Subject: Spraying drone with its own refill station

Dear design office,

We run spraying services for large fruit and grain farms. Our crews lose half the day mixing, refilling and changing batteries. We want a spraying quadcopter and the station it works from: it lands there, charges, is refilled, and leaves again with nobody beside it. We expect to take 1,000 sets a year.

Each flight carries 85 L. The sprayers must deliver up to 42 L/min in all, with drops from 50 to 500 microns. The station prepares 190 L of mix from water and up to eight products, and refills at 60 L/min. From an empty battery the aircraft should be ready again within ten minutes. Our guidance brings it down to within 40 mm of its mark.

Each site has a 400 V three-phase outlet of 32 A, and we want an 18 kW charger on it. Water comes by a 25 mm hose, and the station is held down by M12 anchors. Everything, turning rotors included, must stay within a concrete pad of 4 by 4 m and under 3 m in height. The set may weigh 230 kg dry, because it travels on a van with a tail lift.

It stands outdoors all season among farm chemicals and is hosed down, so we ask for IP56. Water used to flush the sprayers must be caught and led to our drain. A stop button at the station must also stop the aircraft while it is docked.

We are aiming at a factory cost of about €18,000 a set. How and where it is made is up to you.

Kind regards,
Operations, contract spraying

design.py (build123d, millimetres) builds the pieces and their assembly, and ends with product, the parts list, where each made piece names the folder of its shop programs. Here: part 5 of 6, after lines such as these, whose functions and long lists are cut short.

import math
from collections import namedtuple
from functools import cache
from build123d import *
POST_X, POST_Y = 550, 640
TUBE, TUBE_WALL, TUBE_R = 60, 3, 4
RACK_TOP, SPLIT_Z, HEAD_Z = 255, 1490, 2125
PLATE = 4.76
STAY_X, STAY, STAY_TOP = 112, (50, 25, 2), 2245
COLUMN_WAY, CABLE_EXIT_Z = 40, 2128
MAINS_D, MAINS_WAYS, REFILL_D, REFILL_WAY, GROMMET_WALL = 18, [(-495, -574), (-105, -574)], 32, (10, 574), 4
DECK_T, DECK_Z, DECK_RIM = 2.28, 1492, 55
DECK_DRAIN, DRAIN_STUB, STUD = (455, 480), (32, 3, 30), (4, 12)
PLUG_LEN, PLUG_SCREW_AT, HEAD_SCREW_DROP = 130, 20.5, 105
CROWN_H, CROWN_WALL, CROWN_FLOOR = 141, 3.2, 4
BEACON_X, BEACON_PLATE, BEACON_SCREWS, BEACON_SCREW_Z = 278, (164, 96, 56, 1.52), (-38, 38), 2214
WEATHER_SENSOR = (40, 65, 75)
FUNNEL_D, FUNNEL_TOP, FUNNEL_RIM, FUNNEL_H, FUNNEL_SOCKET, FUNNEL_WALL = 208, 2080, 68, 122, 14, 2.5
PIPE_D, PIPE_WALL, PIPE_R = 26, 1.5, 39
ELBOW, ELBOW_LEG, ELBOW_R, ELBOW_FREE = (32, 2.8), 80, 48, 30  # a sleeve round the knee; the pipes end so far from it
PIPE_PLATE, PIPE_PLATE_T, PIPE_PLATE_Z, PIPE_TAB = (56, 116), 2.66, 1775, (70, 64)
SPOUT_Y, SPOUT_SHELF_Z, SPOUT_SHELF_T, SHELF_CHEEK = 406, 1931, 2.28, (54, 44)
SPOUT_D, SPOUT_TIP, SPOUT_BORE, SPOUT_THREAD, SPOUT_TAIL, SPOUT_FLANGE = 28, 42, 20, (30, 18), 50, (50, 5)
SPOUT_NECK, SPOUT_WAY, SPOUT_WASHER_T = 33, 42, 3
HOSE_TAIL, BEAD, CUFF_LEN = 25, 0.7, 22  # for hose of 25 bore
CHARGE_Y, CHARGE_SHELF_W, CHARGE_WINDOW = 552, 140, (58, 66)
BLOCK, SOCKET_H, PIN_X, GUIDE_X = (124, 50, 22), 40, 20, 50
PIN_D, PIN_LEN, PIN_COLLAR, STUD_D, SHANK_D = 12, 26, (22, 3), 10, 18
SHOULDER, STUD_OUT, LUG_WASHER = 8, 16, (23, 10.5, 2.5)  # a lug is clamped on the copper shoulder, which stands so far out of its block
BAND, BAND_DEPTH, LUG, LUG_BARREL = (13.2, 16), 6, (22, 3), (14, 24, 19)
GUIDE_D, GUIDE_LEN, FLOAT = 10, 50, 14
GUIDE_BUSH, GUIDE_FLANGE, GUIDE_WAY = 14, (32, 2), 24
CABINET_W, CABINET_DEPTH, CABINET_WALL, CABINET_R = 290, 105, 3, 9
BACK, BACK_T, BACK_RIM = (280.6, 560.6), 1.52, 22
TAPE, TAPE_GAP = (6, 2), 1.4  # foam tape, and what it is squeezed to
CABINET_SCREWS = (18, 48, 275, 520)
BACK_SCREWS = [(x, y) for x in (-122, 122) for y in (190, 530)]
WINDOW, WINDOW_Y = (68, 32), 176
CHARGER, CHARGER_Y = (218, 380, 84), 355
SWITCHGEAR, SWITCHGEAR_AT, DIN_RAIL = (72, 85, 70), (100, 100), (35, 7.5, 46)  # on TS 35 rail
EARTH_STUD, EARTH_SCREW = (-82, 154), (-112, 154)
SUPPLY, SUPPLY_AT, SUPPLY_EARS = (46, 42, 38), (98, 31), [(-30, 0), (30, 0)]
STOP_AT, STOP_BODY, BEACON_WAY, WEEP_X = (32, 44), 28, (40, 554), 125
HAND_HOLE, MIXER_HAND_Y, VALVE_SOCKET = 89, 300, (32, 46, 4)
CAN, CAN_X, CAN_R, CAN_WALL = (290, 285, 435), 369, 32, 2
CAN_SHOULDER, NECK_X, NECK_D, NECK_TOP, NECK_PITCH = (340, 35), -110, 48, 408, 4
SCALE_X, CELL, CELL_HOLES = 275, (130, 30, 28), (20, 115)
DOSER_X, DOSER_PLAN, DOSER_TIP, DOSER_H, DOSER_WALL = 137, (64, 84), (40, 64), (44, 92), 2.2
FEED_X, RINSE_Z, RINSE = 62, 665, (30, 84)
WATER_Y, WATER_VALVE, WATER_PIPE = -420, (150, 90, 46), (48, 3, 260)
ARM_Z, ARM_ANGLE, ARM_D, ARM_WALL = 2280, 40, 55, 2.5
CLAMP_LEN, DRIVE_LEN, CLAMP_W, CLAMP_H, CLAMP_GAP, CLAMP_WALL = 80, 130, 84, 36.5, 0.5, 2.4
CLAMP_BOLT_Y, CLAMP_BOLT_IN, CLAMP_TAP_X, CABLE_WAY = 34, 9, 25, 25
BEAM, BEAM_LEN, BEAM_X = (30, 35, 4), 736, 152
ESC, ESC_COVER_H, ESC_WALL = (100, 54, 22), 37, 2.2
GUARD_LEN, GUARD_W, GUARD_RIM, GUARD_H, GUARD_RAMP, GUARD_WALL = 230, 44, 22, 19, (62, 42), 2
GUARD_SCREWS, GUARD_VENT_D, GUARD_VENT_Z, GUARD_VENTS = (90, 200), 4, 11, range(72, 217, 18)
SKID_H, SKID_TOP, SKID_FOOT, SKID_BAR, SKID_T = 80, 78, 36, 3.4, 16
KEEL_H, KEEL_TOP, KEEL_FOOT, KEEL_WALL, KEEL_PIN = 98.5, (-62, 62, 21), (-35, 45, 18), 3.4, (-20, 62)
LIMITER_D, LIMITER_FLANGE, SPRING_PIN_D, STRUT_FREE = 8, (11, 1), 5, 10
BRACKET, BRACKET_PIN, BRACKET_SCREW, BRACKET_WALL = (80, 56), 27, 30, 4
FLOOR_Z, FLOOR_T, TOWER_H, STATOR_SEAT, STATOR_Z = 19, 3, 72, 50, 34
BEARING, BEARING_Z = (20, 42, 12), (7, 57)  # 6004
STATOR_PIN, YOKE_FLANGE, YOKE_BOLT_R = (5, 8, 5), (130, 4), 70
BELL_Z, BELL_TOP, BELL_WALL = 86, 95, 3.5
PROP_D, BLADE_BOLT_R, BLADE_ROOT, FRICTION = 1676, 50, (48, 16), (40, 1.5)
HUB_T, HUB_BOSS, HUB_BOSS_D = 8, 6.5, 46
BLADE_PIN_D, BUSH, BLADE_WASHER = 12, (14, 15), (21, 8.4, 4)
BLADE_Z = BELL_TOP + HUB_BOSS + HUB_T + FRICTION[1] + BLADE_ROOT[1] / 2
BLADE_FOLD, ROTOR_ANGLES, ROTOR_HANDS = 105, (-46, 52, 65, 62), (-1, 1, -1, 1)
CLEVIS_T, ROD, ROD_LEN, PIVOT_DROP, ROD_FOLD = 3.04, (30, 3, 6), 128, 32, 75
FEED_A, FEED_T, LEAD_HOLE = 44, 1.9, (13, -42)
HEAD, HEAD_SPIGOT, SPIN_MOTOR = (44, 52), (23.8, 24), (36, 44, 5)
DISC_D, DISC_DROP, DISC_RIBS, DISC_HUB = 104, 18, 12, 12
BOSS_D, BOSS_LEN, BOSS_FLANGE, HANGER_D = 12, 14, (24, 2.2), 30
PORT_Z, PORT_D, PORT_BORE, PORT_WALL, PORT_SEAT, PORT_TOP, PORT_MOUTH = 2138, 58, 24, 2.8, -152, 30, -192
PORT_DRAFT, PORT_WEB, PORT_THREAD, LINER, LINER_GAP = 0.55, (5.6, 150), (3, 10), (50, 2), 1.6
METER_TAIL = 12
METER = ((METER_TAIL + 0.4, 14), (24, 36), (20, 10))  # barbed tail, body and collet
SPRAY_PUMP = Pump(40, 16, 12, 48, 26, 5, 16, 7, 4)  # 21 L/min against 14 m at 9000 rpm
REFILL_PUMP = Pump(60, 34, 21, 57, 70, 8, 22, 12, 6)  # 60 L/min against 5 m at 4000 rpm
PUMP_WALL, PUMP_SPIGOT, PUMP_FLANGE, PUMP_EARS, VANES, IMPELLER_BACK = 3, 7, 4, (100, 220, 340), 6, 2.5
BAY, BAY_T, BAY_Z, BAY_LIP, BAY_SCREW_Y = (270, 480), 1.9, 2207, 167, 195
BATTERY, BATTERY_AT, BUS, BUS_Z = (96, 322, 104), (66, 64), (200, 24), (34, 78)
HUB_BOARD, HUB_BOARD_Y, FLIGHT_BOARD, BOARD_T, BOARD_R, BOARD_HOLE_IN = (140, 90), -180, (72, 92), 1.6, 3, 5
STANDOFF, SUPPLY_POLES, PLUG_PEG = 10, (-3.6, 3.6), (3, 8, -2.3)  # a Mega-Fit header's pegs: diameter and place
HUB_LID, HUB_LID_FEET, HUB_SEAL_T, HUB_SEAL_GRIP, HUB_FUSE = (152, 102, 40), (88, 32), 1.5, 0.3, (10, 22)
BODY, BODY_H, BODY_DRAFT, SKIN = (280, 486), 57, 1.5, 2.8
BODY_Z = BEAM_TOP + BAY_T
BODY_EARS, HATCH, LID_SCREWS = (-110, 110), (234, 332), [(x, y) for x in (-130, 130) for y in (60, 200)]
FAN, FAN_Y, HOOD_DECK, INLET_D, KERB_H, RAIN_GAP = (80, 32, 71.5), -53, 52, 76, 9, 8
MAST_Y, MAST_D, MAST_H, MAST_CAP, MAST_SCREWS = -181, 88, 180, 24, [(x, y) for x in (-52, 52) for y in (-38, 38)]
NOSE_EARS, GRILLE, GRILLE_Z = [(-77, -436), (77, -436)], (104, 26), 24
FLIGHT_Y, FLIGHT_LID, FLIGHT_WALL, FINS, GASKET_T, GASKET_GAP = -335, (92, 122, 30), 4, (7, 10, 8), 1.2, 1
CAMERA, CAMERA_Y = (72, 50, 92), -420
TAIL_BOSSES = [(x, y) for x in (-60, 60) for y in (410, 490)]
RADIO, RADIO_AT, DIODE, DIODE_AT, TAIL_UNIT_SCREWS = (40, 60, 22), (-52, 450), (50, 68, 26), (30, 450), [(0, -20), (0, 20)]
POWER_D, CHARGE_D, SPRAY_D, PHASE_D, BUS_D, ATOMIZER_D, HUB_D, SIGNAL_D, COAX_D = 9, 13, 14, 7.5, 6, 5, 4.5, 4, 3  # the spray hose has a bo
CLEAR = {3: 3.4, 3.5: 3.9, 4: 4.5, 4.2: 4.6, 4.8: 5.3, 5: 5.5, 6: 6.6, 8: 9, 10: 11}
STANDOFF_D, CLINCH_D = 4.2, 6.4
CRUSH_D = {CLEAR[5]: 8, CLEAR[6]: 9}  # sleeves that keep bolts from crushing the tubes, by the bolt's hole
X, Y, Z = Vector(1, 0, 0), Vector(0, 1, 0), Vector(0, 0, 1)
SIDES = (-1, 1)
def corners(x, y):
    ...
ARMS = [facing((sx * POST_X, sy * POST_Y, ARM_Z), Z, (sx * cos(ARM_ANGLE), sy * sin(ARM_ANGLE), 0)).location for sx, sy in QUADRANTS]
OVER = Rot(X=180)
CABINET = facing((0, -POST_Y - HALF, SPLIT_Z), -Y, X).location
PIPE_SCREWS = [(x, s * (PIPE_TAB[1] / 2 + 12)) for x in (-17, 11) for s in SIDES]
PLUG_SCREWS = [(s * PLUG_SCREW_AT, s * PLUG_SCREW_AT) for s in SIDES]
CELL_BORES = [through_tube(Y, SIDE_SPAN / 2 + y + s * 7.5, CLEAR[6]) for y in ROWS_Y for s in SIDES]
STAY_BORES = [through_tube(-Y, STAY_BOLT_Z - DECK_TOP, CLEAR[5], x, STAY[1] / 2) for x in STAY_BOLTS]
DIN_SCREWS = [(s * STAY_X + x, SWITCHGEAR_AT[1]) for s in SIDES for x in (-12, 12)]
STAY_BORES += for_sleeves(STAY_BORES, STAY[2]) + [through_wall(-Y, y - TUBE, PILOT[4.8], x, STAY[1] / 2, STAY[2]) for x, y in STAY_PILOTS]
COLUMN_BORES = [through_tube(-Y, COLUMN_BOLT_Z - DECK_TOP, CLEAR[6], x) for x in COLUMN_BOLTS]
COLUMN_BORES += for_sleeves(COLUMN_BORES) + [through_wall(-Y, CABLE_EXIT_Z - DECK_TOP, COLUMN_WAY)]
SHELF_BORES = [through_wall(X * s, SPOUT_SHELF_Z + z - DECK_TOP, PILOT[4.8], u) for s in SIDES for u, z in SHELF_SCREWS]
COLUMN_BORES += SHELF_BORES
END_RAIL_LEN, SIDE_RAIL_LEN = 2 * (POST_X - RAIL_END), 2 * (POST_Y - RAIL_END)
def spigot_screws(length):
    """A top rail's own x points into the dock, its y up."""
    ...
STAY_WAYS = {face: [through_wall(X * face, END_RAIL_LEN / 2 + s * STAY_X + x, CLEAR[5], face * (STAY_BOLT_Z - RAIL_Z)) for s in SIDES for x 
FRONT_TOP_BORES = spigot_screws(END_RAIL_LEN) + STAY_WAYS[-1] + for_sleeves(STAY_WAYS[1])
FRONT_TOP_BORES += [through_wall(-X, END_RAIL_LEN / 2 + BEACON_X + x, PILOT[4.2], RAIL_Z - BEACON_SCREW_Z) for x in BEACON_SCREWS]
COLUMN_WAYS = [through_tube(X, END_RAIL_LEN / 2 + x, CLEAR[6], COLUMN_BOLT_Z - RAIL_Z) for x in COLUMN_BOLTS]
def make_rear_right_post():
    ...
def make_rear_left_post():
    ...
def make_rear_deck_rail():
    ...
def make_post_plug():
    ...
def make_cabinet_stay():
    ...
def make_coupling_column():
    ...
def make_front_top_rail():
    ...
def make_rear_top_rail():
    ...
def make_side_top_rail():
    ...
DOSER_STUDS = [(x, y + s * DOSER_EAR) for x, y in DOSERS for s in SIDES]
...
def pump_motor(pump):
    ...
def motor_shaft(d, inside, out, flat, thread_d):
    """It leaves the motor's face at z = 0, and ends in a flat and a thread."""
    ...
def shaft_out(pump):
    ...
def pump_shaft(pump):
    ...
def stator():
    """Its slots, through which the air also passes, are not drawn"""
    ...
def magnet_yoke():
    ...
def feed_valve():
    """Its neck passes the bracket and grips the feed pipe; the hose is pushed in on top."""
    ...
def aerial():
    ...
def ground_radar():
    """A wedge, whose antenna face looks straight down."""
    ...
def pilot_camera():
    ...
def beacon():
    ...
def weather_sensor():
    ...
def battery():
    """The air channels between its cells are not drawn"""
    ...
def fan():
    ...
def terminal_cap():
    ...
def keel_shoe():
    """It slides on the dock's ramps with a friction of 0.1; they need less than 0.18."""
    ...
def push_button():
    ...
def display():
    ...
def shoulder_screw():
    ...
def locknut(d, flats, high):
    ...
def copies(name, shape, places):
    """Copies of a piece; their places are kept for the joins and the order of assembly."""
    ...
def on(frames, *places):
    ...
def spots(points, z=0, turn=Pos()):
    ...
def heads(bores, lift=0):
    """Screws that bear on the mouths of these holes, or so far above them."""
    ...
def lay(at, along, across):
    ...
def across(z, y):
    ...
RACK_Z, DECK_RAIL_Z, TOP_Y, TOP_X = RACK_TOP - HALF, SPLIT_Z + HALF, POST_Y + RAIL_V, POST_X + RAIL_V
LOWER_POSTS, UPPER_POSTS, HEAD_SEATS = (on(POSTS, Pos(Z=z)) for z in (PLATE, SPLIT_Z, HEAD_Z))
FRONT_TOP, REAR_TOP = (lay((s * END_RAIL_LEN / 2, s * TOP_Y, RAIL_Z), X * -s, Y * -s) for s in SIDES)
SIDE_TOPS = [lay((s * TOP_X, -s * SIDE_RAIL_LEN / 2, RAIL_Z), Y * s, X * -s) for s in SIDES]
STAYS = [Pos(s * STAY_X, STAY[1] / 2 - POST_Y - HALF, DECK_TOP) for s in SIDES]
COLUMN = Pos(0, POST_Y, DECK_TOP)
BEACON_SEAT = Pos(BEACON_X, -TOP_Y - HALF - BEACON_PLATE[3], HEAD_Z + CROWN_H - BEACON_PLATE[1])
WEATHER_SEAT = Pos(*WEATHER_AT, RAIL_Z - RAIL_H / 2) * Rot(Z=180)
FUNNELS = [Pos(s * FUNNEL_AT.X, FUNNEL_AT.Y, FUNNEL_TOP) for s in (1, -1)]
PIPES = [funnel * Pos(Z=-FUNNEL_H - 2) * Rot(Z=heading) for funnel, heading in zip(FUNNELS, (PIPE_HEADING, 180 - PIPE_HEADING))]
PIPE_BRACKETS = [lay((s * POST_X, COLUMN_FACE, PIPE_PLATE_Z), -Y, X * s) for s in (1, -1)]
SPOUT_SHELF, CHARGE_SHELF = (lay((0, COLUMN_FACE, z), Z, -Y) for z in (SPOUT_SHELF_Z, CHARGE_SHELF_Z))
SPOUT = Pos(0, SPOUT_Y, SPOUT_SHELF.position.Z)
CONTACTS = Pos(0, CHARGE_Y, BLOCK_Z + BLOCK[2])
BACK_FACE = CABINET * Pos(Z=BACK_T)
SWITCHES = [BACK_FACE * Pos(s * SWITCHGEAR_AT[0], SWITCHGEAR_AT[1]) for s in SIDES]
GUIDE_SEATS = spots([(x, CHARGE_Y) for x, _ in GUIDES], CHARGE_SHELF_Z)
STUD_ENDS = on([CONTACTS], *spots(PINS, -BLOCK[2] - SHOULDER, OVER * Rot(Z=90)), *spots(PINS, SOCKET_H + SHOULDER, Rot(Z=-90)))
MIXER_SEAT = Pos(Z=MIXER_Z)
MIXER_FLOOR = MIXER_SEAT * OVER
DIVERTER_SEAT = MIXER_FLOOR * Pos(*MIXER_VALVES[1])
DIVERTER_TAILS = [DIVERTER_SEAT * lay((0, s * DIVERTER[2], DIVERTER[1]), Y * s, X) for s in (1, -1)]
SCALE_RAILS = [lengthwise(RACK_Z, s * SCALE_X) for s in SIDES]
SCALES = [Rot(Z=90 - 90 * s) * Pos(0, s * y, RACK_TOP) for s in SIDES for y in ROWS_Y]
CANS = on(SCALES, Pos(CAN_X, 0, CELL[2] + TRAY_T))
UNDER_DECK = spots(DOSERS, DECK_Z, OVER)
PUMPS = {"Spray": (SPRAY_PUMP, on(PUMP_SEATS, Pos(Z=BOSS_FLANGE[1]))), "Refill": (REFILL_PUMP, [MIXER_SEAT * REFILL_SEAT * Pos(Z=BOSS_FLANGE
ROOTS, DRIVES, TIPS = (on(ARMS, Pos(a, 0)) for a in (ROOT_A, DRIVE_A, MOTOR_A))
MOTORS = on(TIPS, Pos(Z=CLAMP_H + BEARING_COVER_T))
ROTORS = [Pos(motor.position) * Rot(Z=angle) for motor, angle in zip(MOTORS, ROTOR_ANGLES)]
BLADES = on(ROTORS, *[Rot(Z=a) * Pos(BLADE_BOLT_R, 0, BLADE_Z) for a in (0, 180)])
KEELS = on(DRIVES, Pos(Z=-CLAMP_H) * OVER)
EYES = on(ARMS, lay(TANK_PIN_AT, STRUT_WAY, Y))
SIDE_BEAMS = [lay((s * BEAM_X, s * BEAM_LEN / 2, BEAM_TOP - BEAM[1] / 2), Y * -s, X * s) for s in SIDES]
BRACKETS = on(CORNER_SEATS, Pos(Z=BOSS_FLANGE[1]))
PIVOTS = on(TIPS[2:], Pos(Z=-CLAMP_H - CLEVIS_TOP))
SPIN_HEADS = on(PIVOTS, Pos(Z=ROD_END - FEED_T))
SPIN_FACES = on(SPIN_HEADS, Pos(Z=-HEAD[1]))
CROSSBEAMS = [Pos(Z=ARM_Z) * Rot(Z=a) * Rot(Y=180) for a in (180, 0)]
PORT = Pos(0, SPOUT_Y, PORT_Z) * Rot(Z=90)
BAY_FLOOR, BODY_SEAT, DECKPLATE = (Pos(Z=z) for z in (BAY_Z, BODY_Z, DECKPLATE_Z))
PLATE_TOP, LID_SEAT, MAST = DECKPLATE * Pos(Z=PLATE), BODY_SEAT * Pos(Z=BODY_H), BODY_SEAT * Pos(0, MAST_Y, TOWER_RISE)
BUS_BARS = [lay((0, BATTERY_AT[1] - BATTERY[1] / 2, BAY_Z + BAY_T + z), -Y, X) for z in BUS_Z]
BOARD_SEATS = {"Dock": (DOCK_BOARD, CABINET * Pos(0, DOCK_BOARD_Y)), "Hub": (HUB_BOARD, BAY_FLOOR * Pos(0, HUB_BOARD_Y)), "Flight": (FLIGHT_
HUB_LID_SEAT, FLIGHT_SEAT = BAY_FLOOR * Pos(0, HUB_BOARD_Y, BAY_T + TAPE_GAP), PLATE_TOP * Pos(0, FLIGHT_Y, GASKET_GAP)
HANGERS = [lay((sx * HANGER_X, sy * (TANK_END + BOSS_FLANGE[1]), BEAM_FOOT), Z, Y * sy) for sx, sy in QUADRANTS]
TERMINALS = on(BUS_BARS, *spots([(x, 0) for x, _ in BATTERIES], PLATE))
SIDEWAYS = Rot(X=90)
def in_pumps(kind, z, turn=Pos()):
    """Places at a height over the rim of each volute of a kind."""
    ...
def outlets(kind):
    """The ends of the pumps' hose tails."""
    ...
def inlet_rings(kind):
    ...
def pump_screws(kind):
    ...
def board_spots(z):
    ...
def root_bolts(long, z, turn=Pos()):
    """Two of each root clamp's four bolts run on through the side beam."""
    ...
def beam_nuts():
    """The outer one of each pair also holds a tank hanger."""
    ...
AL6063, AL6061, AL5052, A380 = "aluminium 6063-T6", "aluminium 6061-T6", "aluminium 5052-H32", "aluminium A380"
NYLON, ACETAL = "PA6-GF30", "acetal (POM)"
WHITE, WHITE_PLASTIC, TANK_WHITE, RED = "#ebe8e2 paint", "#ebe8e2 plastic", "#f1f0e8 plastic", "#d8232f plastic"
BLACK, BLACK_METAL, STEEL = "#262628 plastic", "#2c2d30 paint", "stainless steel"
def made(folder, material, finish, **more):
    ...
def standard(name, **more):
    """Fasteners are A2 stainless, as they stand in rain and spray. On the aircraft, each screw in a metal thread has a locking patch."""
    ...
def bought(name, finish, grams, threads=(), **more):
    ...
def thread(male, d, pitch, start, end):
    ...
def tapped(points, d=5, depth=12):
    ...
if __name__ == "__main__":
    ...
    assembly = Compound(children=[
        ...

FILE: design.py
        *copies("Rear right post", make_rear_right_post(), UPPER_POSTS[2:3]),  # Rear right post
        *copies("Rear left post", make_rear_left_post(), UPPER_POSTS[3:]),  # Rear left post
        *copies("Rear deck rail", make_rear_deck_rail(), [across(DECK_RAIL_Z, POST_Y)]),  # Rear deck rail
        *copies("Deck", make_deck(), [Pos(Z=DECK_Z)]),  # Deck
        *copies("Cabinet stay", make_cabinet_stay(), STAYS),  # Cabinet stay
        *copies("Coupling column", make_coupling_column(), [COLUMN]),  # Coupling column
        *copies("Post head", make_post_head(), HEAD_SEATS),  # Post head
        *copies("Post plug", make_post_plug(), on(HEAD_SEATS, Pos(Z=-PLUG_LEN))),  # Post plug
        *copies("Head sleeve", turned((CRUSH_D[CLEAR[6]], HEAD_SLEEVE + 0.1), (11, 0.9), bore=6.3, start=-HEAD_SLEEVE), on(HEAD_SEATS, *heads(HEAD_BORES))),  # Head sleeve
        *copies("Head screw", screw("ISO7380", 6, 25), on(HEAD_SEATS, *heads(HEAD_BORES, 1))),  # Head screw
        *copies("Crown", make_crown(), HEAD_SEATS),  # Crown
        *copies("Crown screw", screw("ISO4762", 5, 16), on(HEAD_SEATS, *spots(PLUG_SCREWS, CROWN_FLOOR))),  # Crown screw
        *copies("Buffer", make_buffer(), on(HEAD_SEATS, Pos(Z=CROWN_FLOOR) * Rot(Z=45))),  # Buffer
        *copies("Front top rail", make_front_top_rail(), [FRONT_TOP]),  # Front top rail
        *copies("Rear top rail", make_rear_top_rail(), [REAR_TOP]),  # Rear top rail
        *copies("Side top rail", make_side_top_rail(), SIDE_TOPS),  # Side top rail
        *copies("Rail screw", screw("TAPPING", 4.8, 13), on([FRONT_TOP, REAR_TOP], *heads(spigot_screws(END_RAIL_LEN))) + on(SIDE_TOPS, *heads(spigot_screws(SIDE_RAIL_LEN)))),  # Rail screw
        *copies("Rail sleeve", crush_sleeve(5, TUBE - TUBE_WALL), on([FRONT_TOP], *heads(STAY_WAYS[1]))),  # Rail sleeve
        *copies("Stay sleeve", crush_sleeve(5, STAY[1] - STAY[2]), on(STAYS, *heads(STAY_BORES[:2]))),  # Stay sleeve
        *copies("Tube sleeve", crush_sleeve(6, TUBE - TUBE_WALL), on(SCALE_RAILS, *heads(CELL_BORES)) + on([COLUMN], *heads(COLUMN_BORES[:2])) + on([REAR_TOP], *heads(COLUMN_WAYS))),  # Tube sleeve
        *copies("Stay bolt", screw("ISO4762", 5, 95), on(STAYS, *heads(STAY_BORES[:2], TUBE))),  # Stay bolt
        *copies("Stay nut", nut("ISO10511", 5), on(STAYS, *[p * OVER for p in heads(STAY_BORES[:2], -STAY[1])])),  # Stay nut
        *copies("Column bolt", screw("ISO4762", 6, 140), on([COLUMN], *[p * OVER for p in heads(COLUMN_BORES[:2], -2 * TUBE)])),  # Column bolt
        *copies("Column nut", nut("ISO10511", 6), on([COLUMN], *heads(COLUMN_BORES[:2], PLATE))),  # Column nut
        *copies("Beacon bracket", make_beacon_bracket(), [BEACON_SEAT]),  # Beacon bracket
        *copies("Beacon screw", screw("TAPPING", 4.2, 13), on([FRONT_TOP], *heads(FRONT_TOP_BORES[-2:], BEACON_PLATE[3]))),  # Beacon screw
        *copies("Beacon", beacon(), [BEACON_SEAT * Pos(0, BEACON_PLATE[2] / 2, BEACON_PLATE[3])]),  # Beacon
        *copies("Beacon unit screw", screw("ISO7380", 4, 10), on([BEACON_SEAT], *spots([(s * 60, BEACON_PLATE[2] / 2) for s in SIDES], 0, OVER))),  # Beacon unit screw
        *copies("Weather arm", make_weather_arm(), [WEATHER_SEAT]),  # Weather arm
        *copies("Weather sensor", weather_sensor(), [WEATHER_SEAT * Pos(WEATHER_PATH[-1] + X * (WEATHER_SENSOR[0] / 2 + 1))]),  # Weather sensor
        *copies("Funnel", make_funnel(), FUNNELS),  # Funnel
        *copies("Funnel clip", ring(PIPE_D + 7, PIPE_D + 5.3, 7), on(FUNNELS, Pos(Z=1 - FUNNEL_H - FUNNEL_SOCKET))),  # Funnel clip
        *copies("Drain pipe", make_drain_pipe(), PIPES),  # Drain pipe
        *copies("Drain elbow", make_drain_elbow(), on(PIPES, lay(KNEE + UPSTREAM * ELBOW_LEG, UPSTREAM, Y.cross(-UPSTREAM)))),  # Drain elbow
        *copies("Outfall", make_outfall(), on(PIPES, lay(KNEE + DOWNSTREAM * ELBOW_FREE, DOWNSTREAM, Y))),  # Outfall
        *copies("Pipe bracket", make_pipe_bracket(), PIPE_BRACKETS),  # Pipe bracket
        *copies("Pipe web", make_pipe_web(), on(PIPE_BRACKETS, *[lay(Y * (s * (PIPE_TAB[1] / 2 - 3) + PIPE_PLATE_T / 2), -Y, X) for s in SIDES])),  # Pipe web
        *copies("Pipe screw", screw("TAPPING", 4.8, 13), on(PIPE_BRACKETS, *spots(PIPE_SCREWS, PIPE_PLATE_T))),  # Pipe screw
        *copies("Spout shelf", make_spout_shelf(), [SPOUT_SHELF]),  # Spout shelf
        *copies("Shelf screw", screw("TAPPING", 4.8, 13), on([COLUMN], *heads(SHELF_BORES, SPOUT_SHELF_T + 0.2))),  # Shelf screw
        *copies("Refill spout", make_refill_spout(), [SPOUT]),  # Refill spout
        *copies("Spout ring", o_ring(SPOUT_GROOVE[2], SPOUT_CORD), [SPOUT * Pos(Z=SPOUT_GROOVE[0] - SPOUT_GROOVE[1] / 2)]),  # Spout ring
        *copies("Spout foam", ring(SPOUT_WAY, SPOUT_NECK - 1, SPOUT_SHELF_T), [SPOUT * Pos(Z=-SPOUT_SHELF_T)]),  # Spout foam
        *copies("Spout washer", ring(SPOUT_FLANGE[0], SPOUT_THREAD[0] + 0.4, SPOUT_WASHER_T), [SPOUT * Pos(Z=-SPOUT_NECK_LEN) * OVER]),  # Spout washer
        *copies("Spout nut", locknut(SPOUT_THREAD[0], 36, 7), [SPOUT * Pos(Z=-SPOUT_NECK_LEN - SPOUT_WASHER_T) * OVER]),  # Spout nut
        *copies("Hose cuff", hose_cuff(HOSE_TAIL), DIVERTER_TAILS + [SPOUT * Pos(Z=-SPOUT_TAIL) * OVER]),  # Hose cuff
        *copies("Charge shelf", make_charge_shelf(), [CHARGE_SHELF]),  # Charge shelf
        *copies("Contact block", make_contact_block(), [CONTACTS]),  # Contact block
        *copies("Charge pin", make_charge_pin(), on([CONTACTS], *spots(PINS))),  # Charge pin
        *copies("Angled lug", cable_lug(True), STUD_ENDS[:2]),  # Angled lug
        *copies("Lug washer", ring(*LUG_WASHER), on(STUD_ENDS, Pos(Z=LUG[1]))),  # Lug washer
        *copies("Lug nut", nut("ISO4032", STUD_D), on(STUD_ENDS, Pos(Z=LUG[1] + LUG_WASHER[2]))),  # Lug nut
        *copies("Pilot contact", pilot_contact(), [CONTACTS]),  # Pilot contact
        *copies("Pilot pad", turned((PROBE_D + 0.16, SOCKET_H + PROBE_OUT), start=-SOCKET_H - PROBE_OUT), [CONTACTS * OVER]),  # Pilot pad
        *copies("Guide screw", shoulder_screw(), on([CONTACTS], *spots(GUIDES, -BLOCK[2] - GUIDE_LEN, OVER))),  # Guide screw
        *copies("Float spring", make_float_spring(), on(GUIDE_SEATS, Pos(Z=GUIDE_FLANGE[1]))),  # Float spring
        *copies("Guide bush", make_guide_bush(), GUIDE_SEATS),  # Guide bush
        *copies("Guide foam", ring(GUIDE_WAY, GUIDE_BUSH - 0.5, PLATE), on(GUIDE_SEATS, Pos(Z=-PLATE))),  # Guide foam
        *copies("Guide washer", ring(GUIDE_FLANGE[0], GUIDE_D + 0.5, GUIDE_FLANGE[1]), on(GUIDE_SEATS, Pos(Z=-PLATE) * OVER)),  # Guide washer
        *copies("Cabinet back", make_cabinet_back(), [CABINET]),  # Cabinet back
        *copies("Cabinet cover", make_cabinet_cover(), [CABINET]),  # Cabinet cover
        *copies("Cabinet base", make_cabinet_base(), [CABINET]),  # Cabinet base
        *copies("Back screw", screw("TAPPING", 4.8, 13), on([BACK_FACE], *spots(BACK_SCREWS))),  # Back screw
        *copies("Cabinet screw", screw("TAPPING", 4.2, 13), on([CABINET], *heads(side_screws(CABINET_SCREWS)))),  # Cabinet screw
        *copies("Charger", unit(CHARGER, CHARGER_SCREWS), [BACK_FACE * Pos(0, CHARGER_Y)]),  # Charger
        *copies("Breaker", rail_unit(), SWITCHES[:1]),  # Breaker
        *copies("Contactor", rail_unit(), SWITCHES[1:]),  # Contactor
        *copies("Control supply", control_supply(), [BACK_FACE * Pos(*SUPPLY_AT)]),  # Control supply
        *copies("Supply stud", turned(STUD), on([CABINET], *spots(SUPPLY_STUDS))),  # Supply stud
        *copies("Supply nut", nut("ISO10511", 4), on([BACK_FACE], *spots(SUPPLY_STUDS, 3))),  # Supply nut
        *copies("Rim seal", tape_frame(*BACK, 4, TAPE[1], TAPE[0]), [CABINET * Pos(0, BACK_Y, BACK_RIM - TAPE[0])]),  # Rim seal
        *copies("Seam seal", cabinet_skin(TONGUE_IN - TAPE[1], TONGUE_IN, below(3 + TAPE[0]), above(3), PAST_RIM), [CABINET]),  # Seam seal
        *copies("Beacon grommet", cable_seal(SIGNAL_D, BACK_T), [CABINET * Pos(*BEACON_WAY) * OVER]),  # Beacon grommet
        *copies("Charger screw", screw("ISO7380", 5, 10), on([CABINET * Pos(0, CHARGER_Y)], *spots(CHARGER_SCREWS, 0, OVER))),  # Charger screw
        *copies("DIN rail", din_rail(), on([BACK_FACE], *spots([(s * STAY_X, SWITCHGEAR_AT[1]) for s in SIDES]))),  # DIN rail
        *copies("Stay screw", screw("TAPPING", 4.8, 13), on([CABINET], *spots(DIN_SCREWS, BACK_T + 1), Pos(*EARTH_SCREW, 1))),  # Stay screw
        *copies("Frame terminal", ring_terminal(4.8), [CABINET * Pos(*EARTH_SCREW)]),  # Frame terminal
        *copies("Earth stud", turned((6, 16)), [CABINET * Pos(*EARTH_STUD)]),  # Earth stud
        *copies("Earth terminal", ring_terminal(6), [BACK_FACE * Pos(*EARTH_STUD)]),  # Earth terminal
        *copies("Earth nut", nut("ISO10511", 6), [BACK_FACE * Pos(*EARTH_STUD, 1)]),  # Earth nut
        *copies("Display", display(), [CABINET * Pos(0, WINDOW_Y, CABINET_DEPTH - CABINET_WALL)]),  # Display
        *copies("Gland", turned((25, 12), (32, 22), bore=20, start=-12), on([CABINET], *heads(FLOOR_BORES))),  # Gland
        *copies("Gland nut", locknut(25, 32, 6), on([CABINET], *[p * OVER for p in heads(FLOOR_BORES, -CABINET_WALL)])),  # Gland nut
        *copies("Stop button", push_button(), on([CABINET], *heads([STOP_BORE]))),  # Stop button
        *copies("Button nut", locknut(22, 28, 6), on([CABINET], *[p * OVER for p in heads([STOP_BORE], -CABINET_WALL)])),  # Button nut
        *copies("Dock board", make_dock_board(), [BOARD_SEATS["Dock"][1] * Pos(Z=STANDOFF)]),  # Dock board
        *copies("Hub board", make_hub_board(), [BOARD_SEATS["Hub"][1] * Pos(Z=STANDOFF)]),  # Hub board
        *copies("Flight board", make_flight_board(), [BOARD_SEATS["Flight"][1] * Pos(Z=STANDOFF)]),  # Flight board
        *copies("Standoff", ring(STANDOFF_D, 3, STANDOFF), board_spots(0)),  # Standoff
        *copies("Board screw", screw("ISO7045", 3, 8), board_spots(STANDOFF + BOARD_T)),  # Board screw
        *copies("Mixing tank", make_mixing_tank(), [MIXER_SEAT]),  # Mixing tank
        *copies("Mixer tie", make_mixer_tie(), [MIXER_SEAT * lay((0, y, z), X, Y) for y, z in TIES]),  # Mixer tie
        *copies("Mixer hand hole", hand_hole(), [MIXER_SEAT * MIXER_ROOF * Pos(0, MIXER_HAND_Y)]),  # Mixer hand hole
        *copies("Valve socket", valve_socket(), on([MIXER_FLOOR], *spots(MIXER_VALVES))),  # Valve socket
        *copies("Refill socket", pump_socket(REFILL_PUMP), [MIXER_SEAT * REFILL_SEAT]),  # Refill socket
        *copies("Rinse coupling", turned((16, 8), (RINSE[0] + 8, 40), (RINSE[0] - 6, RINSE[1] - 58), (RINSE[0], 18), bore=8, start=-8), on([MIXER_SEAT], *RINSE_SEATS)),  # Rinse coupling
        *copies("Drain valve", drain_valve(), [MIXER_FLOOR * Pos(*MIXER_VALVES[0])]),  # Drain valve
        *copies("Diverter valve", diverter_valve(), [DIVERTER_SEAT]),  # Diverter valve
        *copies("Mixer boss", tank_boss(), on([MIXER_SEAT * REFILL_SEAT], *spots(pump_ears(REFILL_PUMP))) + on([MIXER_FLOOR], *spots(MIXER_BOSSES))),  # Mixer boss
        *copies("Mixer screw", screw("ISO7380", 5, 16), on([MIXER_FLOOR], *spots(MIXER_BOSSES, BOSS_FLANGE[1] + PLATE))),  # Mixer screw
        *copies("Load cell", load_cell(), on(SCALES, Pos(SCALE_X, 0))),  # Load cell
        *copies("Cell screw", screw("ISO4762", 6, 75), on(SCALES, *spots([(SCALE_X, y) for _, y in CELL_SCREWS], -TUBE, OVER))),  # Cell screw
        *copies("Scale tray", make_scale_tray(), on(SCALES, Pos(CAN_X, 0, CELL[2]))),  # Scale tray
        *copies("Tray screw", screw("ISO7380", 6, 16), on(CANS, *spots([(CELL_LIVE, y) for _, y in CELL_SCREWS]))),  # Tray screw
        *copies("Canister", make_canister(), CANS),  # Canister
        *copies("Suction cap", make_suction_cap(), on(CANS, Pos(NECK_X, 0, NECK_TOP))),  # Suction cap
        *copies("Dosing pump", dosing_pump(), UNDER_DECK),  # Dosing pump
        *copies("Dosing cover", make_dosing_cover(), UNDER_DECK),  # Dosing cover
        *copies("Hose clip", hose_clip(), on(UNDER_DECK, Pos(Z=DOSER_H[1] + 18))),  # Hose clip
        *copies("Deck stud", turned(STUD), spots(DOSER_STUDS + WATER_STUDS, DECK_Z + DECK_T, OVER)),  # Deck stud
        *copies("Deck nut", nut("ISO10511", 4), spots(DOSER_STUDS + WATER_STUDS, DECK_Z - 3, OVER)),  # Deck nut
        *copies("Water valve", water_valve(), [Pos(0, WATER_Y, DECK_Z) * OVER]),  # Water valve
        *copies("Water pipe", make_water_pipe(), [Pos(0, WATER_Y, DECK_Z - WATER_VALVE[2] + 20) * OVER]),  # Water pipe
        *copies("Deck drain", make_deck_drain(), spots(DECK_DRAINS, DECK_Z + DECK_T, OVER)),  # Deck drain
        *copies("Mains grommet", grommet(MAINS_D), spots(MAINS_WAYS, DECK_Z)),  # Mains grommet
        *copies("Hose grommet", grommet(REFILL_D), spots([REFILL_WAY], DECK_Z)),  # Hose grommet
        *copies("Rail bush", cable_bush(COLUMN_WAY, TUBE + 2), spots([(0, POST_Y)], SPLIT_Z, OVER)),  # Rail bush
        *copies("Column bush", cable_bush(COLUMN_WAY, 2 * TUBE_WALL), [lay((0, COLUMN_FACE, CABLE_EXIT_Z), -Y, X)]),  # Column bush
        *copies("Refill volute", make_refill_volute(), PUMPS["Refill"][1]),  # Refill volute
        *copies("Refill seal plate", make_refill_seal_plate(), in_pumps("Refill", 0)),  # Refill seal plate
        *copies("Refill impeller", make_refill_impeller(), in_pumps("Refill", -PUMP_SPIGOT - 1, OVER)),  # Refill impeller
        *copies("Refill impeller nut", nut("ISO10511", REFILL_PUMP.nut), in_pumps("Refill", PUMP_FLANGE - shaft_out(REFILL_PUMP), OVER)),  # Refill impeller nut
        *copies("Refill motor", pump_motor(REFILL_PUMP), in_pumps("Refill", PUMP_FLANGE)),  # Refill motor
        *copies("Refill motor shaft", pump_shaft(REFILL_PUMP), in_pumps("Refill", PUMP_FLANGE)),  # Refill motor shaft
        *copies("Refill shaft seal", ring(REFILL_PUMP.seal_d + 0.2, REFILL_PUMP.shaft, SEAL_W), in_pumps("Refill", -PUMP_SPIGOT)),  # Refill shaft seal
        *copies("Refill plate ring", o_ring(seal_plate_sizes(REFILL_PUMP)[2], 2), in_pumps("Refill", -RING_GROOVE[0] - RING_GROOVE[1] / 2)),  # Refill plate ring
        *copies("Refill inlet ring", o_ring(REFILL_PUMP.bore + 3, INLET_CORD), inlet_rings("Refill")),  # Refill inlet ring
        *copies("Refill pump screw", screw("ISO4762", 5, 65), pump_screws("Refill")),  # Refill pump screw
        *copies("Refill outlet cuff", hose_cuff(HOSE_TAIL), outlets("Refill")),  # Refill outlet cuff
        *copies("Spray volute", make_spray_volute(), PUMPS["Spray"][1]),  # Spray volute

        *copies("Spray seal plate", make_spray_seal_plate(), in_pumps("Spray", 0)),  # Spray seal plate
        *copies("Spray impeller", make_spray_impeller(), in_pumps("Spray", -PUMP_SPIGOT - 1, OVER)),  # Spray impeller
        *copies("Spray impeller nut", nut("ISO10511", SPRAY_PUMP.nut), in_pumps("Spray", PUMP_FLANGE - shaft_out(SPRAY_PUMP), OVER)),  # Spray impeller nut
        *copies("Spray motor", pump_motor(SPRAY_PUMP), in_pumps("Spray", PUMP_FLANGE)),  # Spray motor
        *copies("Spray motor shaft", pump_shaft(SPRAY_PUMP), in_pumps("Spray", PUMP_FLANGE)),  # Spray motor shaft
        *copies("Spray shaft seal", ring(SPRAY_PUMP.seal_d + 0.2, SPRAY_PUMP.shaft, SEAL_W), in_pumps("Spray", -PUMP_SPIGOT)),  # Spray shaft seal
        *copies("Spray plate ring", o_ring(seal_plate_sizes(SPRAY_PUMP)[2], 2), in_pumps("Spray", -RING_GROOVE[0] - RING_GROOVE[1] / 2)),  # Spray plate ring
        *copies("Spray inlet ring", o_ring(SPRAY_PUMP.bore + 3, INLET_CORD), inlet_rings("Spray")),  # Spray inlet ring
        *copies("Spray pump screw", screw("ISO4762", 5, 45), pump_screws("Spray")),  # Spray pump screw
        *copies("Spray outlet cuff", hose_cuff(SPRAY_PUMP.bore + 4, METER_TAIL), outlets("Spray")),  # Spray outlet cuff
        *copies("Flow meter", turned(*METER, bore=8), outlets("Spray")),  # Flow meter
        *copies("Spray socket", pump_socket(SPRAY_PUMP), PUMP_SEATS),  # Spray socket
        *copies("Tank boss", tank_boss(), on(PUMP_SEATS, *spots(pump_ears(SPRAY_PUMP))) + on(CORNER_SEATS, *spots(BRACKET_SCREWS)) + on([RADAR_SEAT], *spots(RADAR_SCREWS))),  # Tank boss
        *copies("Crossbeam", make_crossbeam(), CROSSBEAMS),  # Crossbeam
        *copies("Side beam", make_side_beam(), SIDE_BEAMS),  # Side beam
        *copies("Beam sleeve", crush_sleeve(5, BEAM[1] - BEAM[2]), on(SIDE_BEAMS, *heads(BEAM_WAYS))),  # Beam sleeve
        *copies("Arm", make_arm(), on(ARMS, lay((ARM_START, 0, 0), X, Z))),  # Arm
        *copies("Clamp half", make_clamp_half(), ROOTS + TIPS + on(TIPS, OVER)),  # Clamp half
        *copies("Drive clamp", make_drive_clamp(), DRIVES + on(DRIVES, OVER)),  # Drive clamp
        *copies("Root bolt", screw("ISO4762", 5, 80), root_bolts(False, CLAMP_H)),  # Root bolt
        *copies("Beam bolt", screw("ISO4762", 5, 120), root_bolts(True, CLAMP_H)),  # Beam bolt
        *copies("Frame nut", nut("ISO10511", 5), root_bolts(False, -CLAMP_H, OVER) + beam_nuts() + on(CROSSBEAMS, *spots(CROSS_BOLTS, CLAMP_H))),  # Frame nut
        *copies("Plate bolt", screw("ISO4762", 5, 50), on(CROSSBEAMS, *spots(CROSS_BOLTS, CLAMP_GAP - PLATE, OVER))),  # Plate bolt
        *copies("Controller cover", make_controller_cover(), on(DRIVES, Pos(Z=CLAMP_H))),  # Controller cover
        *copies("Speed controller", unit(ESC, ESC_SCREWS, 4, depth=9), on(DRIVES, Pos(Z=CLAMP_H + ESC_COVER_H - ESC_WALL) * OVER)),  # Speed controller
        *copies("Controller screw", screw("ISO7380", 4, 10), on(DRIVES, *spots(ESC_SCREWS, CLAMP_H + ESC_COVER_H))),  # Controller screw
        *copies("Lead bush", cable_bush(CABLE_WAY, CLAMP_H - ARM_D / 2 + 4, 1.5), on(DRIVES, Pos(Z=CLAMP_H))),  # Lead bush
        *copies("Keel", make_keel(), KEELS),  # Keel
        *copies("Keel shoe", keel_shoe(), on(KEELS, Pos(Z=KEEL_H))),  # Keel shoe
        *copies("Clamp screw", screw("ISO4762", 5, 85), on(TIPS[2:], *spots(clamp_bolts(), -CLAMP_H, OVER))),  # Clamp screw
        *copies("Keel screw", screw("ISO4762", 5, 90), on(KEELS, *spots(clamp_bolts(DRIVE_LEN), KEEL_WALL + LIMITER_FLANGE[1]))),  # Keel screw
        *copies("Phase guard", make_phase_guard(), on(ARMS, Pos(GUARD_A, 0, GUARD_RIM))),  # Phase guard
        *copies("Guard screw", screw("TAPPING", 3.5, 19), on(ARMS, *spots([(GUARD_A + a, 0) for a in GUARD_SCREWS], GUARD_RIM + GUARD_H))),  # Guard screw
        *copies("Tip cap", make_tip_cap(), on(TIPS, lay((CLAMP_LEN / 2, 0, 0), X, Z))),  # Tip cap
        *copies("Skid", make_skid(), on(TIPS[:2], Pos(Z=-CLAMP_H) * OVER)),  # Skid
        *copies("Limiter", turned((LIMITER_D, KEEL_WALL), LIMITER_FLANGE, bore=5.3), on(TIPS[:2], *spots(clamp_bolts(), -CLAMP_H, OVER)) + on(KEELS, *spots(clamp_bolts(DRIVE_LEN)))),  # Limiter
        *copies("Skid screw", screw("ISO4762", 5, 90), on(TIPS[:2], *spots(clamp_bolts(), -CLAMP_H - SKID_BAR - LIMITER_FLANGE[1], OVER))),  # Skid screw
        *copies("Strut", make_strut(), on(EYES, Pos(Z=STRUT_START))),  # Strut
        *copies("Strut eye", make_strut_eye(), EYES),  # Strut eye
        *copies("Tank bracket", make_tank_bracket(), BRACKETS),  # Tank bracket
        *copies("Keel pin", turned((8, 40)), on(KEELS, Pos(KEEL_PIN[0], 20, KEEL_PIN[1]) * SIDEWAYS)),  # Keel pin
        *copies("Strut bolt", screw("ISO4762", 6, 50), on(BRACKETS, *heads(BRACKET_BORES))),  # Strut bolt
        *copies("Strut nut", nut("ISO10511", 6), on(BRACKETS, *[p * OVER for p in heads(BRACKET_BORES, -2 * LUG_OUT)])),  # Strut nut
        *copies("Bracket screw", screw("ISO7380", 5, 14), on(BRACKETS, *spots(BRACKET_SCREWS, BRACKET_WALL)) + on([RADAR_SEAT], *spots(RADAR_SCREWS, BOSS_FLANGE[1] + 3))),  # Bracket screw
        *copies("Bearing cover", make_bearing_cover(), on(TIPS, Pos(Z=CLAMP_H))),  # Bearing cover
        *copies("Motor base", make_motor_base(), MOTORS),  # Motor base
        *copies("Bearing outer ring", ring(BEARING[1], 27.5, BEARING[2]), on(MOTORS, *[Pos(Z=z) for z in BEARING_Z])),  # Bearing outer ring
        *copies("Bearing inner ring", ring(27, BEARING[0], BEARING[2]), on(MOTORS, *[Pos(Z=z) for z in BEARING_Z])),  # Bearing inner ring
        *copies("Bearing spacer", make_bearing_spacer(), on(MOTORS, Pos(Z=BEARING_Z[0] + BEARING[2]))),  # Bearing spacer
        *copies("Shaft spacer", make_shaft_spacer(), on(ROTORS, Pos(Z=BEARING_Z[0] + BEARING[2]))),  # Shaft spacer
        *copies("Retaining ring", make_retaining_ring(), MOTORS),  # Retaining ring
        *copies("Stator", stator(), on(MOTORS, Pos(Z=STATOR_Z))),  # Stator
        *copies("Stator pin", turned(STATOR_PIN[:2]), on(MOTORS, lay(STATOR_PIN_BORE.at - X * 3.8, X, Y))),  # Stator pin
        *copies("Magnet yoke", magnet_yoke(), ROTORS),  # Magnet yoke
        *copies("Rotor shaft", make_rotor_shaft(), ROTORS),  # Rotor shaft
        *copies("Shaft washer", ring(*END_WASHER), on(ROTORS, Pos(Z=BEARING_Z[0]) * OVER)),  # Shaft washer
        *copies("Shaft screw", screw("ISO7380", 6, 16), on(ROTORS, Pos(Z=BEARING_Z[0] - END_WASHER[2]) * OVER)),  # Shaft screw
        *copies("Rotor bell", make_rotor_bell(), ROTORS),  # Rotor bell
        *copies("Yoke screw", screw("ISO7380", 4, 8), on(ROTORS, *spots(YOKE_BOLTS, BELL_SEAT_Z))),  # Yoke screw
        *copies("Blade clamp", make_blade_clamp(), on(ROTORS, Pos(Z=BLADE_Z) * OVER, Pos(Z=BLADE_Z))),  # Blade clamp
        *copies("Hub screw", screw("ISO4762", 5, 65), on(ROTORS, *spots(HUB_BOLTS, 2 * BLADE_Z - BELL_TOP))),  # Hub screw
        *copies("Clockwise blade", make_clockwise_blade(), [b for k, b in enumerate(BLADES) if ROTOR_HANDS[k // 2] < 0]),  # Clockwise blade
        *copies("Anticlockwise blade", make_anticlockwise_blade(), [b for k, b in enumerate(BLADES) if ROTOR_HANDS[k // 2] > 0]),  # Anticlockwise blade
        *copies("Blade bush", ring(BUSH[0], BLADE_PIN_D + 0.03, BUSH[1]), on(BLADES, Pos(Z=-BUSH[1] / 2))),  # Blade bush
        *copies("Friction washer", ring(FRICTION[0], BLADE_PIN_D + 0.4, FRICTION[1]), on(BLADES, Pos(Z=-HUB_INNER), Pos(Z=HUB_INNER) * OVER)),  # Friction washer
        *copies("Blade pin", sleeve_nut(), on(BLADES, Pos(Z=HUB_INNER + HUB_T))),  # Blade pin
        *copies("Blade washer", ring(*BLADE_WASHER), on(BLADES, Pos(Z=-HUB_INNER - HUB_T) * OVER)),  # Blade washer
        *copies("Blade screw", screw("ISO7380", 8, 20), on(BLADES, Pos(Z=-HUB_INNER - HUB_T - BLADE_WASHER[2]) * OVER)),  # Blade screw
        *copies("Rod clevis", make_rod_clevis(), PIVOTS),  # Rod clevis
        *copies("Clevis screw", screw("ISO7380", 5, 14), on(PIVOTS, *spots(CLAMP_TAPS, PIVOT_DROP, OVER))),  # Clevis screw
        *copies("Stop pin", spring_pin(40), on(PIVOTS, Pos(STOP_PIN) * SIDEWAYS)),  # Stop pin
        *copies("Spray rod", make_spray_rod(), PIVOTS),  # Spray rod
        *copies("Rod bush", cable_bush(LEAD_HOLE[0], ROD[1], 1), on(PIVOTS, *heads(ROD_BORES[2:]))),  # Rod bush
        *copies("Pivot washer", ring(18, 6.4, WASHER_T), on(PIVOTS, *[lay(Y * s * ROD[0] / 2, Y * s, X) for s in SIDES])),  # Pivot washer
        *copies("Pivot bolt", screw("ISO4762", 6, 50), on(PIVOTS, lay(Y * CLEVIS_W / 2, Y, X))),  # Pivot bolt
        *copies("Pivot nut", nut("ISO10511", 6), on(PIVOTS, lay(Y * -CLEVIS_W / 2, -Y, X))),  # Pivot nut
        *copies("Feed bracket", make_feed_bracket(), SPIN_HEADS),  # Feed bracket
        *copies("Atomizer head", make_atomizer_head(), SPIN_HEADS),  # Atomizer head
        *copies("Atomizer screw", screw("ISO7380", 4, 40), on(PIVOTS, *heads(ROD_BORES[1:2]))),  # Atomizer screw
        *copies("Atomizer nut", nut("ISO10511", 4), on(PIVOTS, *[p * OVER for p in heads(ROD_BORES[1:2], -ROD[0])])),  # Atomizer nut
        *copies("Feed valve", feed_valve(), on(SPIN_HEADS, Pos(FEED_A, 0, FEED_T))),  # Feed valve
        *copies("Valve nut", locknut(VALVE_NECK, 19, 5), on(SPIN_HEADS, Pos(FEED_A, 0) * OVER)),  # Valve nut
        *copies("Feed pipe", make_feed_pipe(), on(SPIN_HEADS, Pos(FEED_A, 0) * Rot(Z=180))),  # Feed pipe
        *copies("Atomizer motor", turned((SPIN_MOTOR[0], SPIN_MOTOR[1]), bore=SPIN_MOTOR[2] + 0.1), SPIN_FACES),  # Atomizer motor
        *copies("Atomizer shaft", motor_shaft(SPIN_MOTOR[2], SPIN_MOTOR[1] - 2, DISC_DROP, DISC_HUB, 4), SPIN_FACES),  # Atomizer shaft
        *copies("Atomizer disc", make_atomizer_disc(), on(SPIN_FACES, Pos(Z=-DISC_DROP))),  # Atomizer disc
        *copies("Disc nut", nut("ISO10511", 4), on(SPIN_FACES, Pos(Z=-DISC_DROP) * OVER)),  # Disc nut
        *copies("Spray tank", make_spray_tank(), [TANK_ORIGIN]),  # Spray tank
        *copies("Tank hand hole", hand_hole(), [HAND_SEAT]),  # Tank hand hole
        *copies("Tank hanger", make_tank_hanger(), HANGERS),  # Tank hanger
        *copies("Hanger boss", tank_boss(HANGER_D), on(END_SEATS, *spots(HANGER_BOSSES))),  # Hanger boss
        *copies("Hanger screw", screw("ISO7380", 5, 16), on(END_SEATS, *spots(HANGER_BOSSES, BOSS_FLANGE[1] + PLATE))),  # Hanger screw
        *copies("Level gauge", turned((20.16, 8), (44, 22), start=-8), [TOP_SEAT * Pos(*GAUGES[0])]),  # Level gauge
        *copies("Breather", turned((20, 8), (36, 18), bore=8, start=-8), [TOP_SEAT * Pos(*GAUGES[1])]),  # Breather
        *copies("Sump plug", turned((30, 8), (46, 14), (34, 16), (42, 16), start=-8), [SUMP_SEAT]),  # Sump plug
        *copies("Level switch", turned((20.16, 8), (46, 12), (34, 14), start=-8), SWITCH_SEATS),  # Level switch
        *copies("Ground radar", ground_radar(), [RADAR_SEAT * Pos(Z=BOSS_FLANGE[1])]),  # Ground radar
        *copies("Refill port", make_refill_port(), [PORT]),  # Refill port
        *copies("Port lid", make_port_lid(), [PORT * Pos(Z=PORT_TOP + LINER_GAP)]),  # Port lid
        *copies("Port liner", ring(PORT_D - 0.4, *LINER), [PORT * Pos(Z=PORT_TOP)]),  # Port liner
        *copies("Refill flap", make_refill_flap(), [PORT * Pos(Z=PORT_SEAT)]),  # Refill flap
        *copies("Flap pin", turned((FLAP_PIN_D, 45), start=-22.5), [PORT * Pos(FLAP_AXIS) * SIDEWAYS]),  # Flap pin
        *copies("Flap stop", turned((FLAP_PIN_D, 55), start=-27.5), [PORT * Pos(FLAP_STOP) * SIDEWAYS]),  # Flap stop
        *copies("Battery tray", make_battery_tray(), [BAY_FLOOR]),  # Battery tray
        *copies("Bay screw", screw("TAPPING", 4.2, 13), spots(BAY_SCREWS, BODY_Z)),  # Bay screw
        *copies("Hub lid", make_hub_lid(), [HUB_LID_SEAT]),  # Hub lid
        *copies("Hub seal", make_hub_seal(), [HUB_LID_SEAT * Pos(Z=HUB_LID[2] - SKIN - HUB_SEAL_T)]),  # Hub seal
        *copies("Hub tape", tape_frame(*HUB_ROOM, *TAPE), [HUB_LID_SEAT * Pos(Z=-TAPE_GAP)]),  # Hub tape
        *copies("Hub lid screw", screw("TAPPING", 3.5, 13), on([HUB_LID_SEAT], *spots(corners(*HUB_LID_FEET), SKIN))),  # Hub lid screw
        *copies("Battery", battery(), on([BAY_FLOOR], *spots(BATTERIES, BAY_T))),  # Battery
        *copies("Battery screw", screw("ISO4762", 5, 100), on([BAY_FLOOR], *spots(BATTERY_MOUNTS, BAY_T + BATTERY[2] - BATTERY_SINK))),  # Battery screw
        *copies("Battery nut", turned((CLINCH_D, 0.9), (8.7, 2), bore=5, start=-0.9), on([BAY_FLOOR], *spots(BATTERY_MOUNTS, 0, OVER))),  # Battery nut
        *copies("Bus bar", make_bus_bar(), BUS_BARS),  # Bus bar
        *copies("Terminal washer", ring(18, 8.4, 2), TERMINALS),  # Terminal washer
        *copies("Terminal screw", screw("ISO7380", 8, 16), on(TERMINALS, Pos(Z=2))),  # Terminal screw
        *copies("Terminal cap", terminal_cap(), TERMINALS),  # Terminal cap
        *copies("Hub fuse", turned((BUS_WAYS["hub"][1] - 0.1, PLATE), HUB_FUSE), [BUS_BARS[1] * Pos(BUS_WAYS["hub"][0], 0)]),  # Hub fuse
        *copies("Fuselage", make_fuselage(), [BODY_SEAT]),  # Fuselage
        *copies("Fuselage screw", screw("TAPPING", 4.2, 13), on([BODY_SEAT], *spots(BODY_SCREWS, SKIN))),  # Fuselage screw
        *copies("Main switch", push_button(), on([BODY_SEAT], *heads([MAIN_SWITCH_BORE]))),  # Main switch
        *copies("Switch nut", locknut(22, 28, 6), on([BODY_SEAT], *[p * OVER for p in heads([MAIN_SWITCH_BORE], -SKIN)])),  # Switch nut
        *copies("Battery cover", make_battery_cover(), [LID_SEAT]),  # Battery cover
        *copies("Rain cap", make_rain_cap(), [LID_SEAT]),  # Rain cap
        *copies("Cover screw", screw("TAPPING", 3.5, 13), on([LID_SEAT], *spots(LID_SCREWS, SKIN)) + on([MAST], *spots(MAST_SCREWS, 3))),  # Cover screw
        *copies("Fan", fan(), [LID_SEAT * Pos(0, FAN_Y, FAN_Z)]),  # Fan
        *copies("Fan screw", screw("TAPPING", 4.2, 50), on([LID_SEAT], *spots(FAN_BOSSES, FAN_Z, OVER))),  # Fan screw
        *copies("Radome", make_radome(), [MAST]),  # Radome
        *copies("Mast cap", make_mast_cap(), [MAST * Pos(Z=MAST_H)]),  # Mast cap
        *copies("Sensing module", unit((74, 74, MAST_H - 4), SENSOR_SCREWS, 4, 36), [MAST]),  # Sensing module
        *copies("Sensor screw", screw("ISO7380", 4, 12), on([MAST], *spots(SENSOR_SCREWS, -SKIN, OVER)) + on([PLATE_TOP * Pos(0, CAMERA_Y)], *spots(CAMERA_SCREWS))),  # Sensor screw
        *copies("Aerial", aerial(), on(ROOTS[2:], Pos(Z=CLAMP_H))),  # Aerial
        *copies("Aerial screw", screw("ISO7380", 5, 12), on(ROOTS[2:], *spots(CLAMP_TAPS, CLAMP_H + 4))),  # Aerial screw
        *copies("Nose plate", make_nose_plate(), [DECKPLATE]),  # Nose plate
        *copies("Flight lid", make_flight_lid(), [FLIGHT_SEAT]),  # Flight lid
        *copies("Flight gasket", make_flight_gasket(), [PLATE_TOP * Pos(0, FLIGHT_Y)]),  # Flight gasket
        *copies("Lead grommet", cable_bush(SIGNAL_D + 4, 10, grip=0.8), on([FLIGHT_SEAT], *heads(FLIGHT_BORES[:2]))),  # Lead grommet
        *copies("Coax grommet", cable_bush(COAX_D + 4, 10, grip=0.8), on([FLIGHT_SEAT], *heads(FLIGHT_BORES[2:4]))),  # Coax grommet
        *copies("Vent plug", turned((SIGNAL_D + 4.15, 10), (14, 4), start=-10), on([FLIGHT_SEAT], *heads(FLIGHT_BORES[4:]))),  # Vent plug
        *copies("Lid screw", screw("ISO7045", 3, 12), on([DECKPLATE * Pos(0, FLIGHT_Y)], *spots(FLIGHT_SCREWS, 0, OVER))),  # Lid screw
        *copies("Pilot camera", pilot_camera(), [DECKPLATE * Pos(0, CAMERA_Y) * OVER]),  # Pilot camera
        *copies("Nose cover", make_nose_cover(), [PLATE_TOP]),  # Nose cover
        *copies("Grille", make_grille(), [PLATE_TOP * NOSE_FRONT.offset(-SKIN - 0.5 - GRILLE_T).location * Pos(0, GRILLE_Z)]),  # Grille
        *copies("Tail plate", make_tail_plate(), [DECKPLATE]),  # Tail plate
        *copies("Radio", unit(RADIO, TAIL_UNIT_SCREWS, 4), [PLATE_TOP * Pos(*RADIO_AT)]),  # Radio
        *copies("Charge diode", unit(DIODE, TAIL_UNIT_SCREWS, 4), [PLATE_TOP * Pos(*DIODE_AT)]),  # Charge diode
        *copies("Tail unit screw", screw("ISO7380", 4, 12), on([DECKPLATE], *spots(TAIL_UNITS, 0, OVER))),  # Tail unit screw
        *copies("Tail cover", make_tail_cover(), [PLATE_TOP]),  # Tail cover
        *copies("Tail screw", screw("TAPPING", 4.8, 16), on([DECKPLATE], *spots(TAIL_BOSSES, 0, OVER))),  # Tail screw
        *copies("Nose screw", screw("ISO7380", 4, 8), on([PLATE_TOP], *spots(NOSE_EARS, SKIN))),  # Nose screw
        *copies("Charge socket", make_charge_socket(), [CONTACTS * OVER]),  # Charge socket
        *copies("Charge sleeve", make_charge_sleeve(), on([CONTACTS * OVER], *spots(PINS))),  # Charge sleeve
        *copies("Contact band", contact_band(), on([CONTACTS * OVER], *spots(PINS, 0.1 - BAND_DEPTH - BAND[1]))),  # Contact band
        *copies("Straight lug", cable_lug(False), STUD_ENDS[2:]),  # Straight lug
        *copies("Socket screw", screw("ISO4762", 5, 16), on([PLATE_TOP * Pos(0, CHARGE_Y)], *spots(GUIDES))),  # Socket screw
    ])

    pieces = {
        "Foot plate": made("foot_plate", AL5052, WHITE),
        "Foot sleeve": made("foot_sleeve", AL6063, WHITE),
        "Lower post": made("lower_post", AL6063, WHITE),
        "End rail": made("end_rail", AL6063, WHITE),
        "Side rail": made("side_rail", AL6063, WHITE),
        "Scale rail": made("scale_rail", AL6063, WHITE),
        "Bearer": made("bearer", AL6063, WHITE),
        "Mixer plate": made("mixer_plate", AL5052, WHITE),
        "Gusset": made("gusset", AL6063, WHITE),
        "Tube plug": bought("ribbed plug for 60 x 60 x 3 tube", WHITE_PLASTIC, 16, material="LDPE"),
        "Splice": made("splice", AL6063, "aluminium"),
        "Splice screw": standard("ISO7380 M6x12"),
        "Front post": made("front_post", AL6063, WHITE),
        "Rear right post": made("rear_right_post", AL6063, WHITE),
        "Rear left post": made("rear_left_post", AL6063, WHITE),
        "Rear deck rail": made("rear_deck_rail", AL6063, WHITE),
        "Deck": made("deck", AL5052, WHITE),
        "Cabinet stay": made("cabinet_stay", AL6063, WHITE),
        "Coupling column": made("coupling_column", AL6063, WHITE),
        "Post head": made("post_head", "ASA", WHITE_PLASTIC),
        "Post plug": made("post_plug", AL6063, "aluminium"),
        "Head sleeve": bought("flanged spacer 9 x 6.3 x 8", STEEL, 2, material="stainless steel 304"),
        "Head screw": standard("ISO7380 M6x25"),
        "Crown": made("crown", A380, WHITE),
        "Crown screw": standard("ISO4762 M5x16"),
        "Buffer": made("buffer", "rubber EPDM", "black rubber"),
        "Front top rail": made("front_top_rail", AL6063, WHITE),
        "Rear top rail": made("rear_top_rail", AL6063, WHITE),
        "Side top rail": made("side_top_rail", AL6063, WHITE),
        "Rail screw": standard("TAPPING 4.8x13"),
        "Rail sleeve": bought("knurled spacer 8 x 5.3 x 57", STEEL, 13, material="stainless steel 304"),
        "Stay sleeve": bought("knurled spacer 8 x 5.3 x 23", STEEL, 5, material="stainless steel 304"),
        "Tube sleeve": bought("knurled spacer 9 x 6.3 x 57", STEEL, 15, material="stainless steel 304"),
        "Stay bolt": standard("ISO4762 M5x95"),
        "Stay nut": standard("ISO10511 M5"),
        "Column bolt": standard("ISO4762 M6x140"),
        "Column nut": standard("ISO10511 M6"),
        "Beacon bracket": made("beacon_bracket", AL5052, WHITE),
        "Beacon screw": standard("TAPPING 4.2x13"),
        "Beacon": bought("RTK base station and landing beacon with 4G and Wi-Fi link, CAN, 24 V 5 W", WHITE_PLASTIC, 220, tapped([(s * 60, 0) for s in SIDES], 4)),
        "Beacon unit screw": standard("ISO7380 M4x10"),
        "Weather arm": made("weather_arm", AL6063, WHITE),
        "Weather sensor": bought("wireless wind and rain sensor with its own cell", WHITE_PLASTIC, 140),
        "Funnel": made("funnel", "PP", "#4a3434 plastic"),
        "Funnel clip": bought("ear clamp 33 x 7", STEEL, 5, material="stainless steel 304"),
        "Drain pipe": made("drain_pipe", "stainless steel 304", "dark grey paint"),
        "Drain elbow": made("drain_elbow", "stainless steel 304", "#4a3434 paint"),
        "Outfall": made("outfall", "stainless steel 304", "dark grey paint"),
        "Pipe bracket": made("pipe_bracket", "stainless steel 304", "#4a3434 paint"),
        "Pipe web": made("pipe_web", "stainless steel 304", "#4a3434 paint"),
        "Pipe screw": standard("TAPPING 4.8x13"),
        "Spout shelf": made("spout_shelf", AL5052, WHITE),
        "Shelf screw": standard("TAPPING 4.8x13"),
        "Refill spout": made("refill_spout", ACETAL, BLACK, threads=[thread(True, SPOUT_THREAD[0], 1.5, (0, 0, -SPOUT_NECK_LEN - 2.5), (0, 0, -SPOUT_THREAD[1]))]),
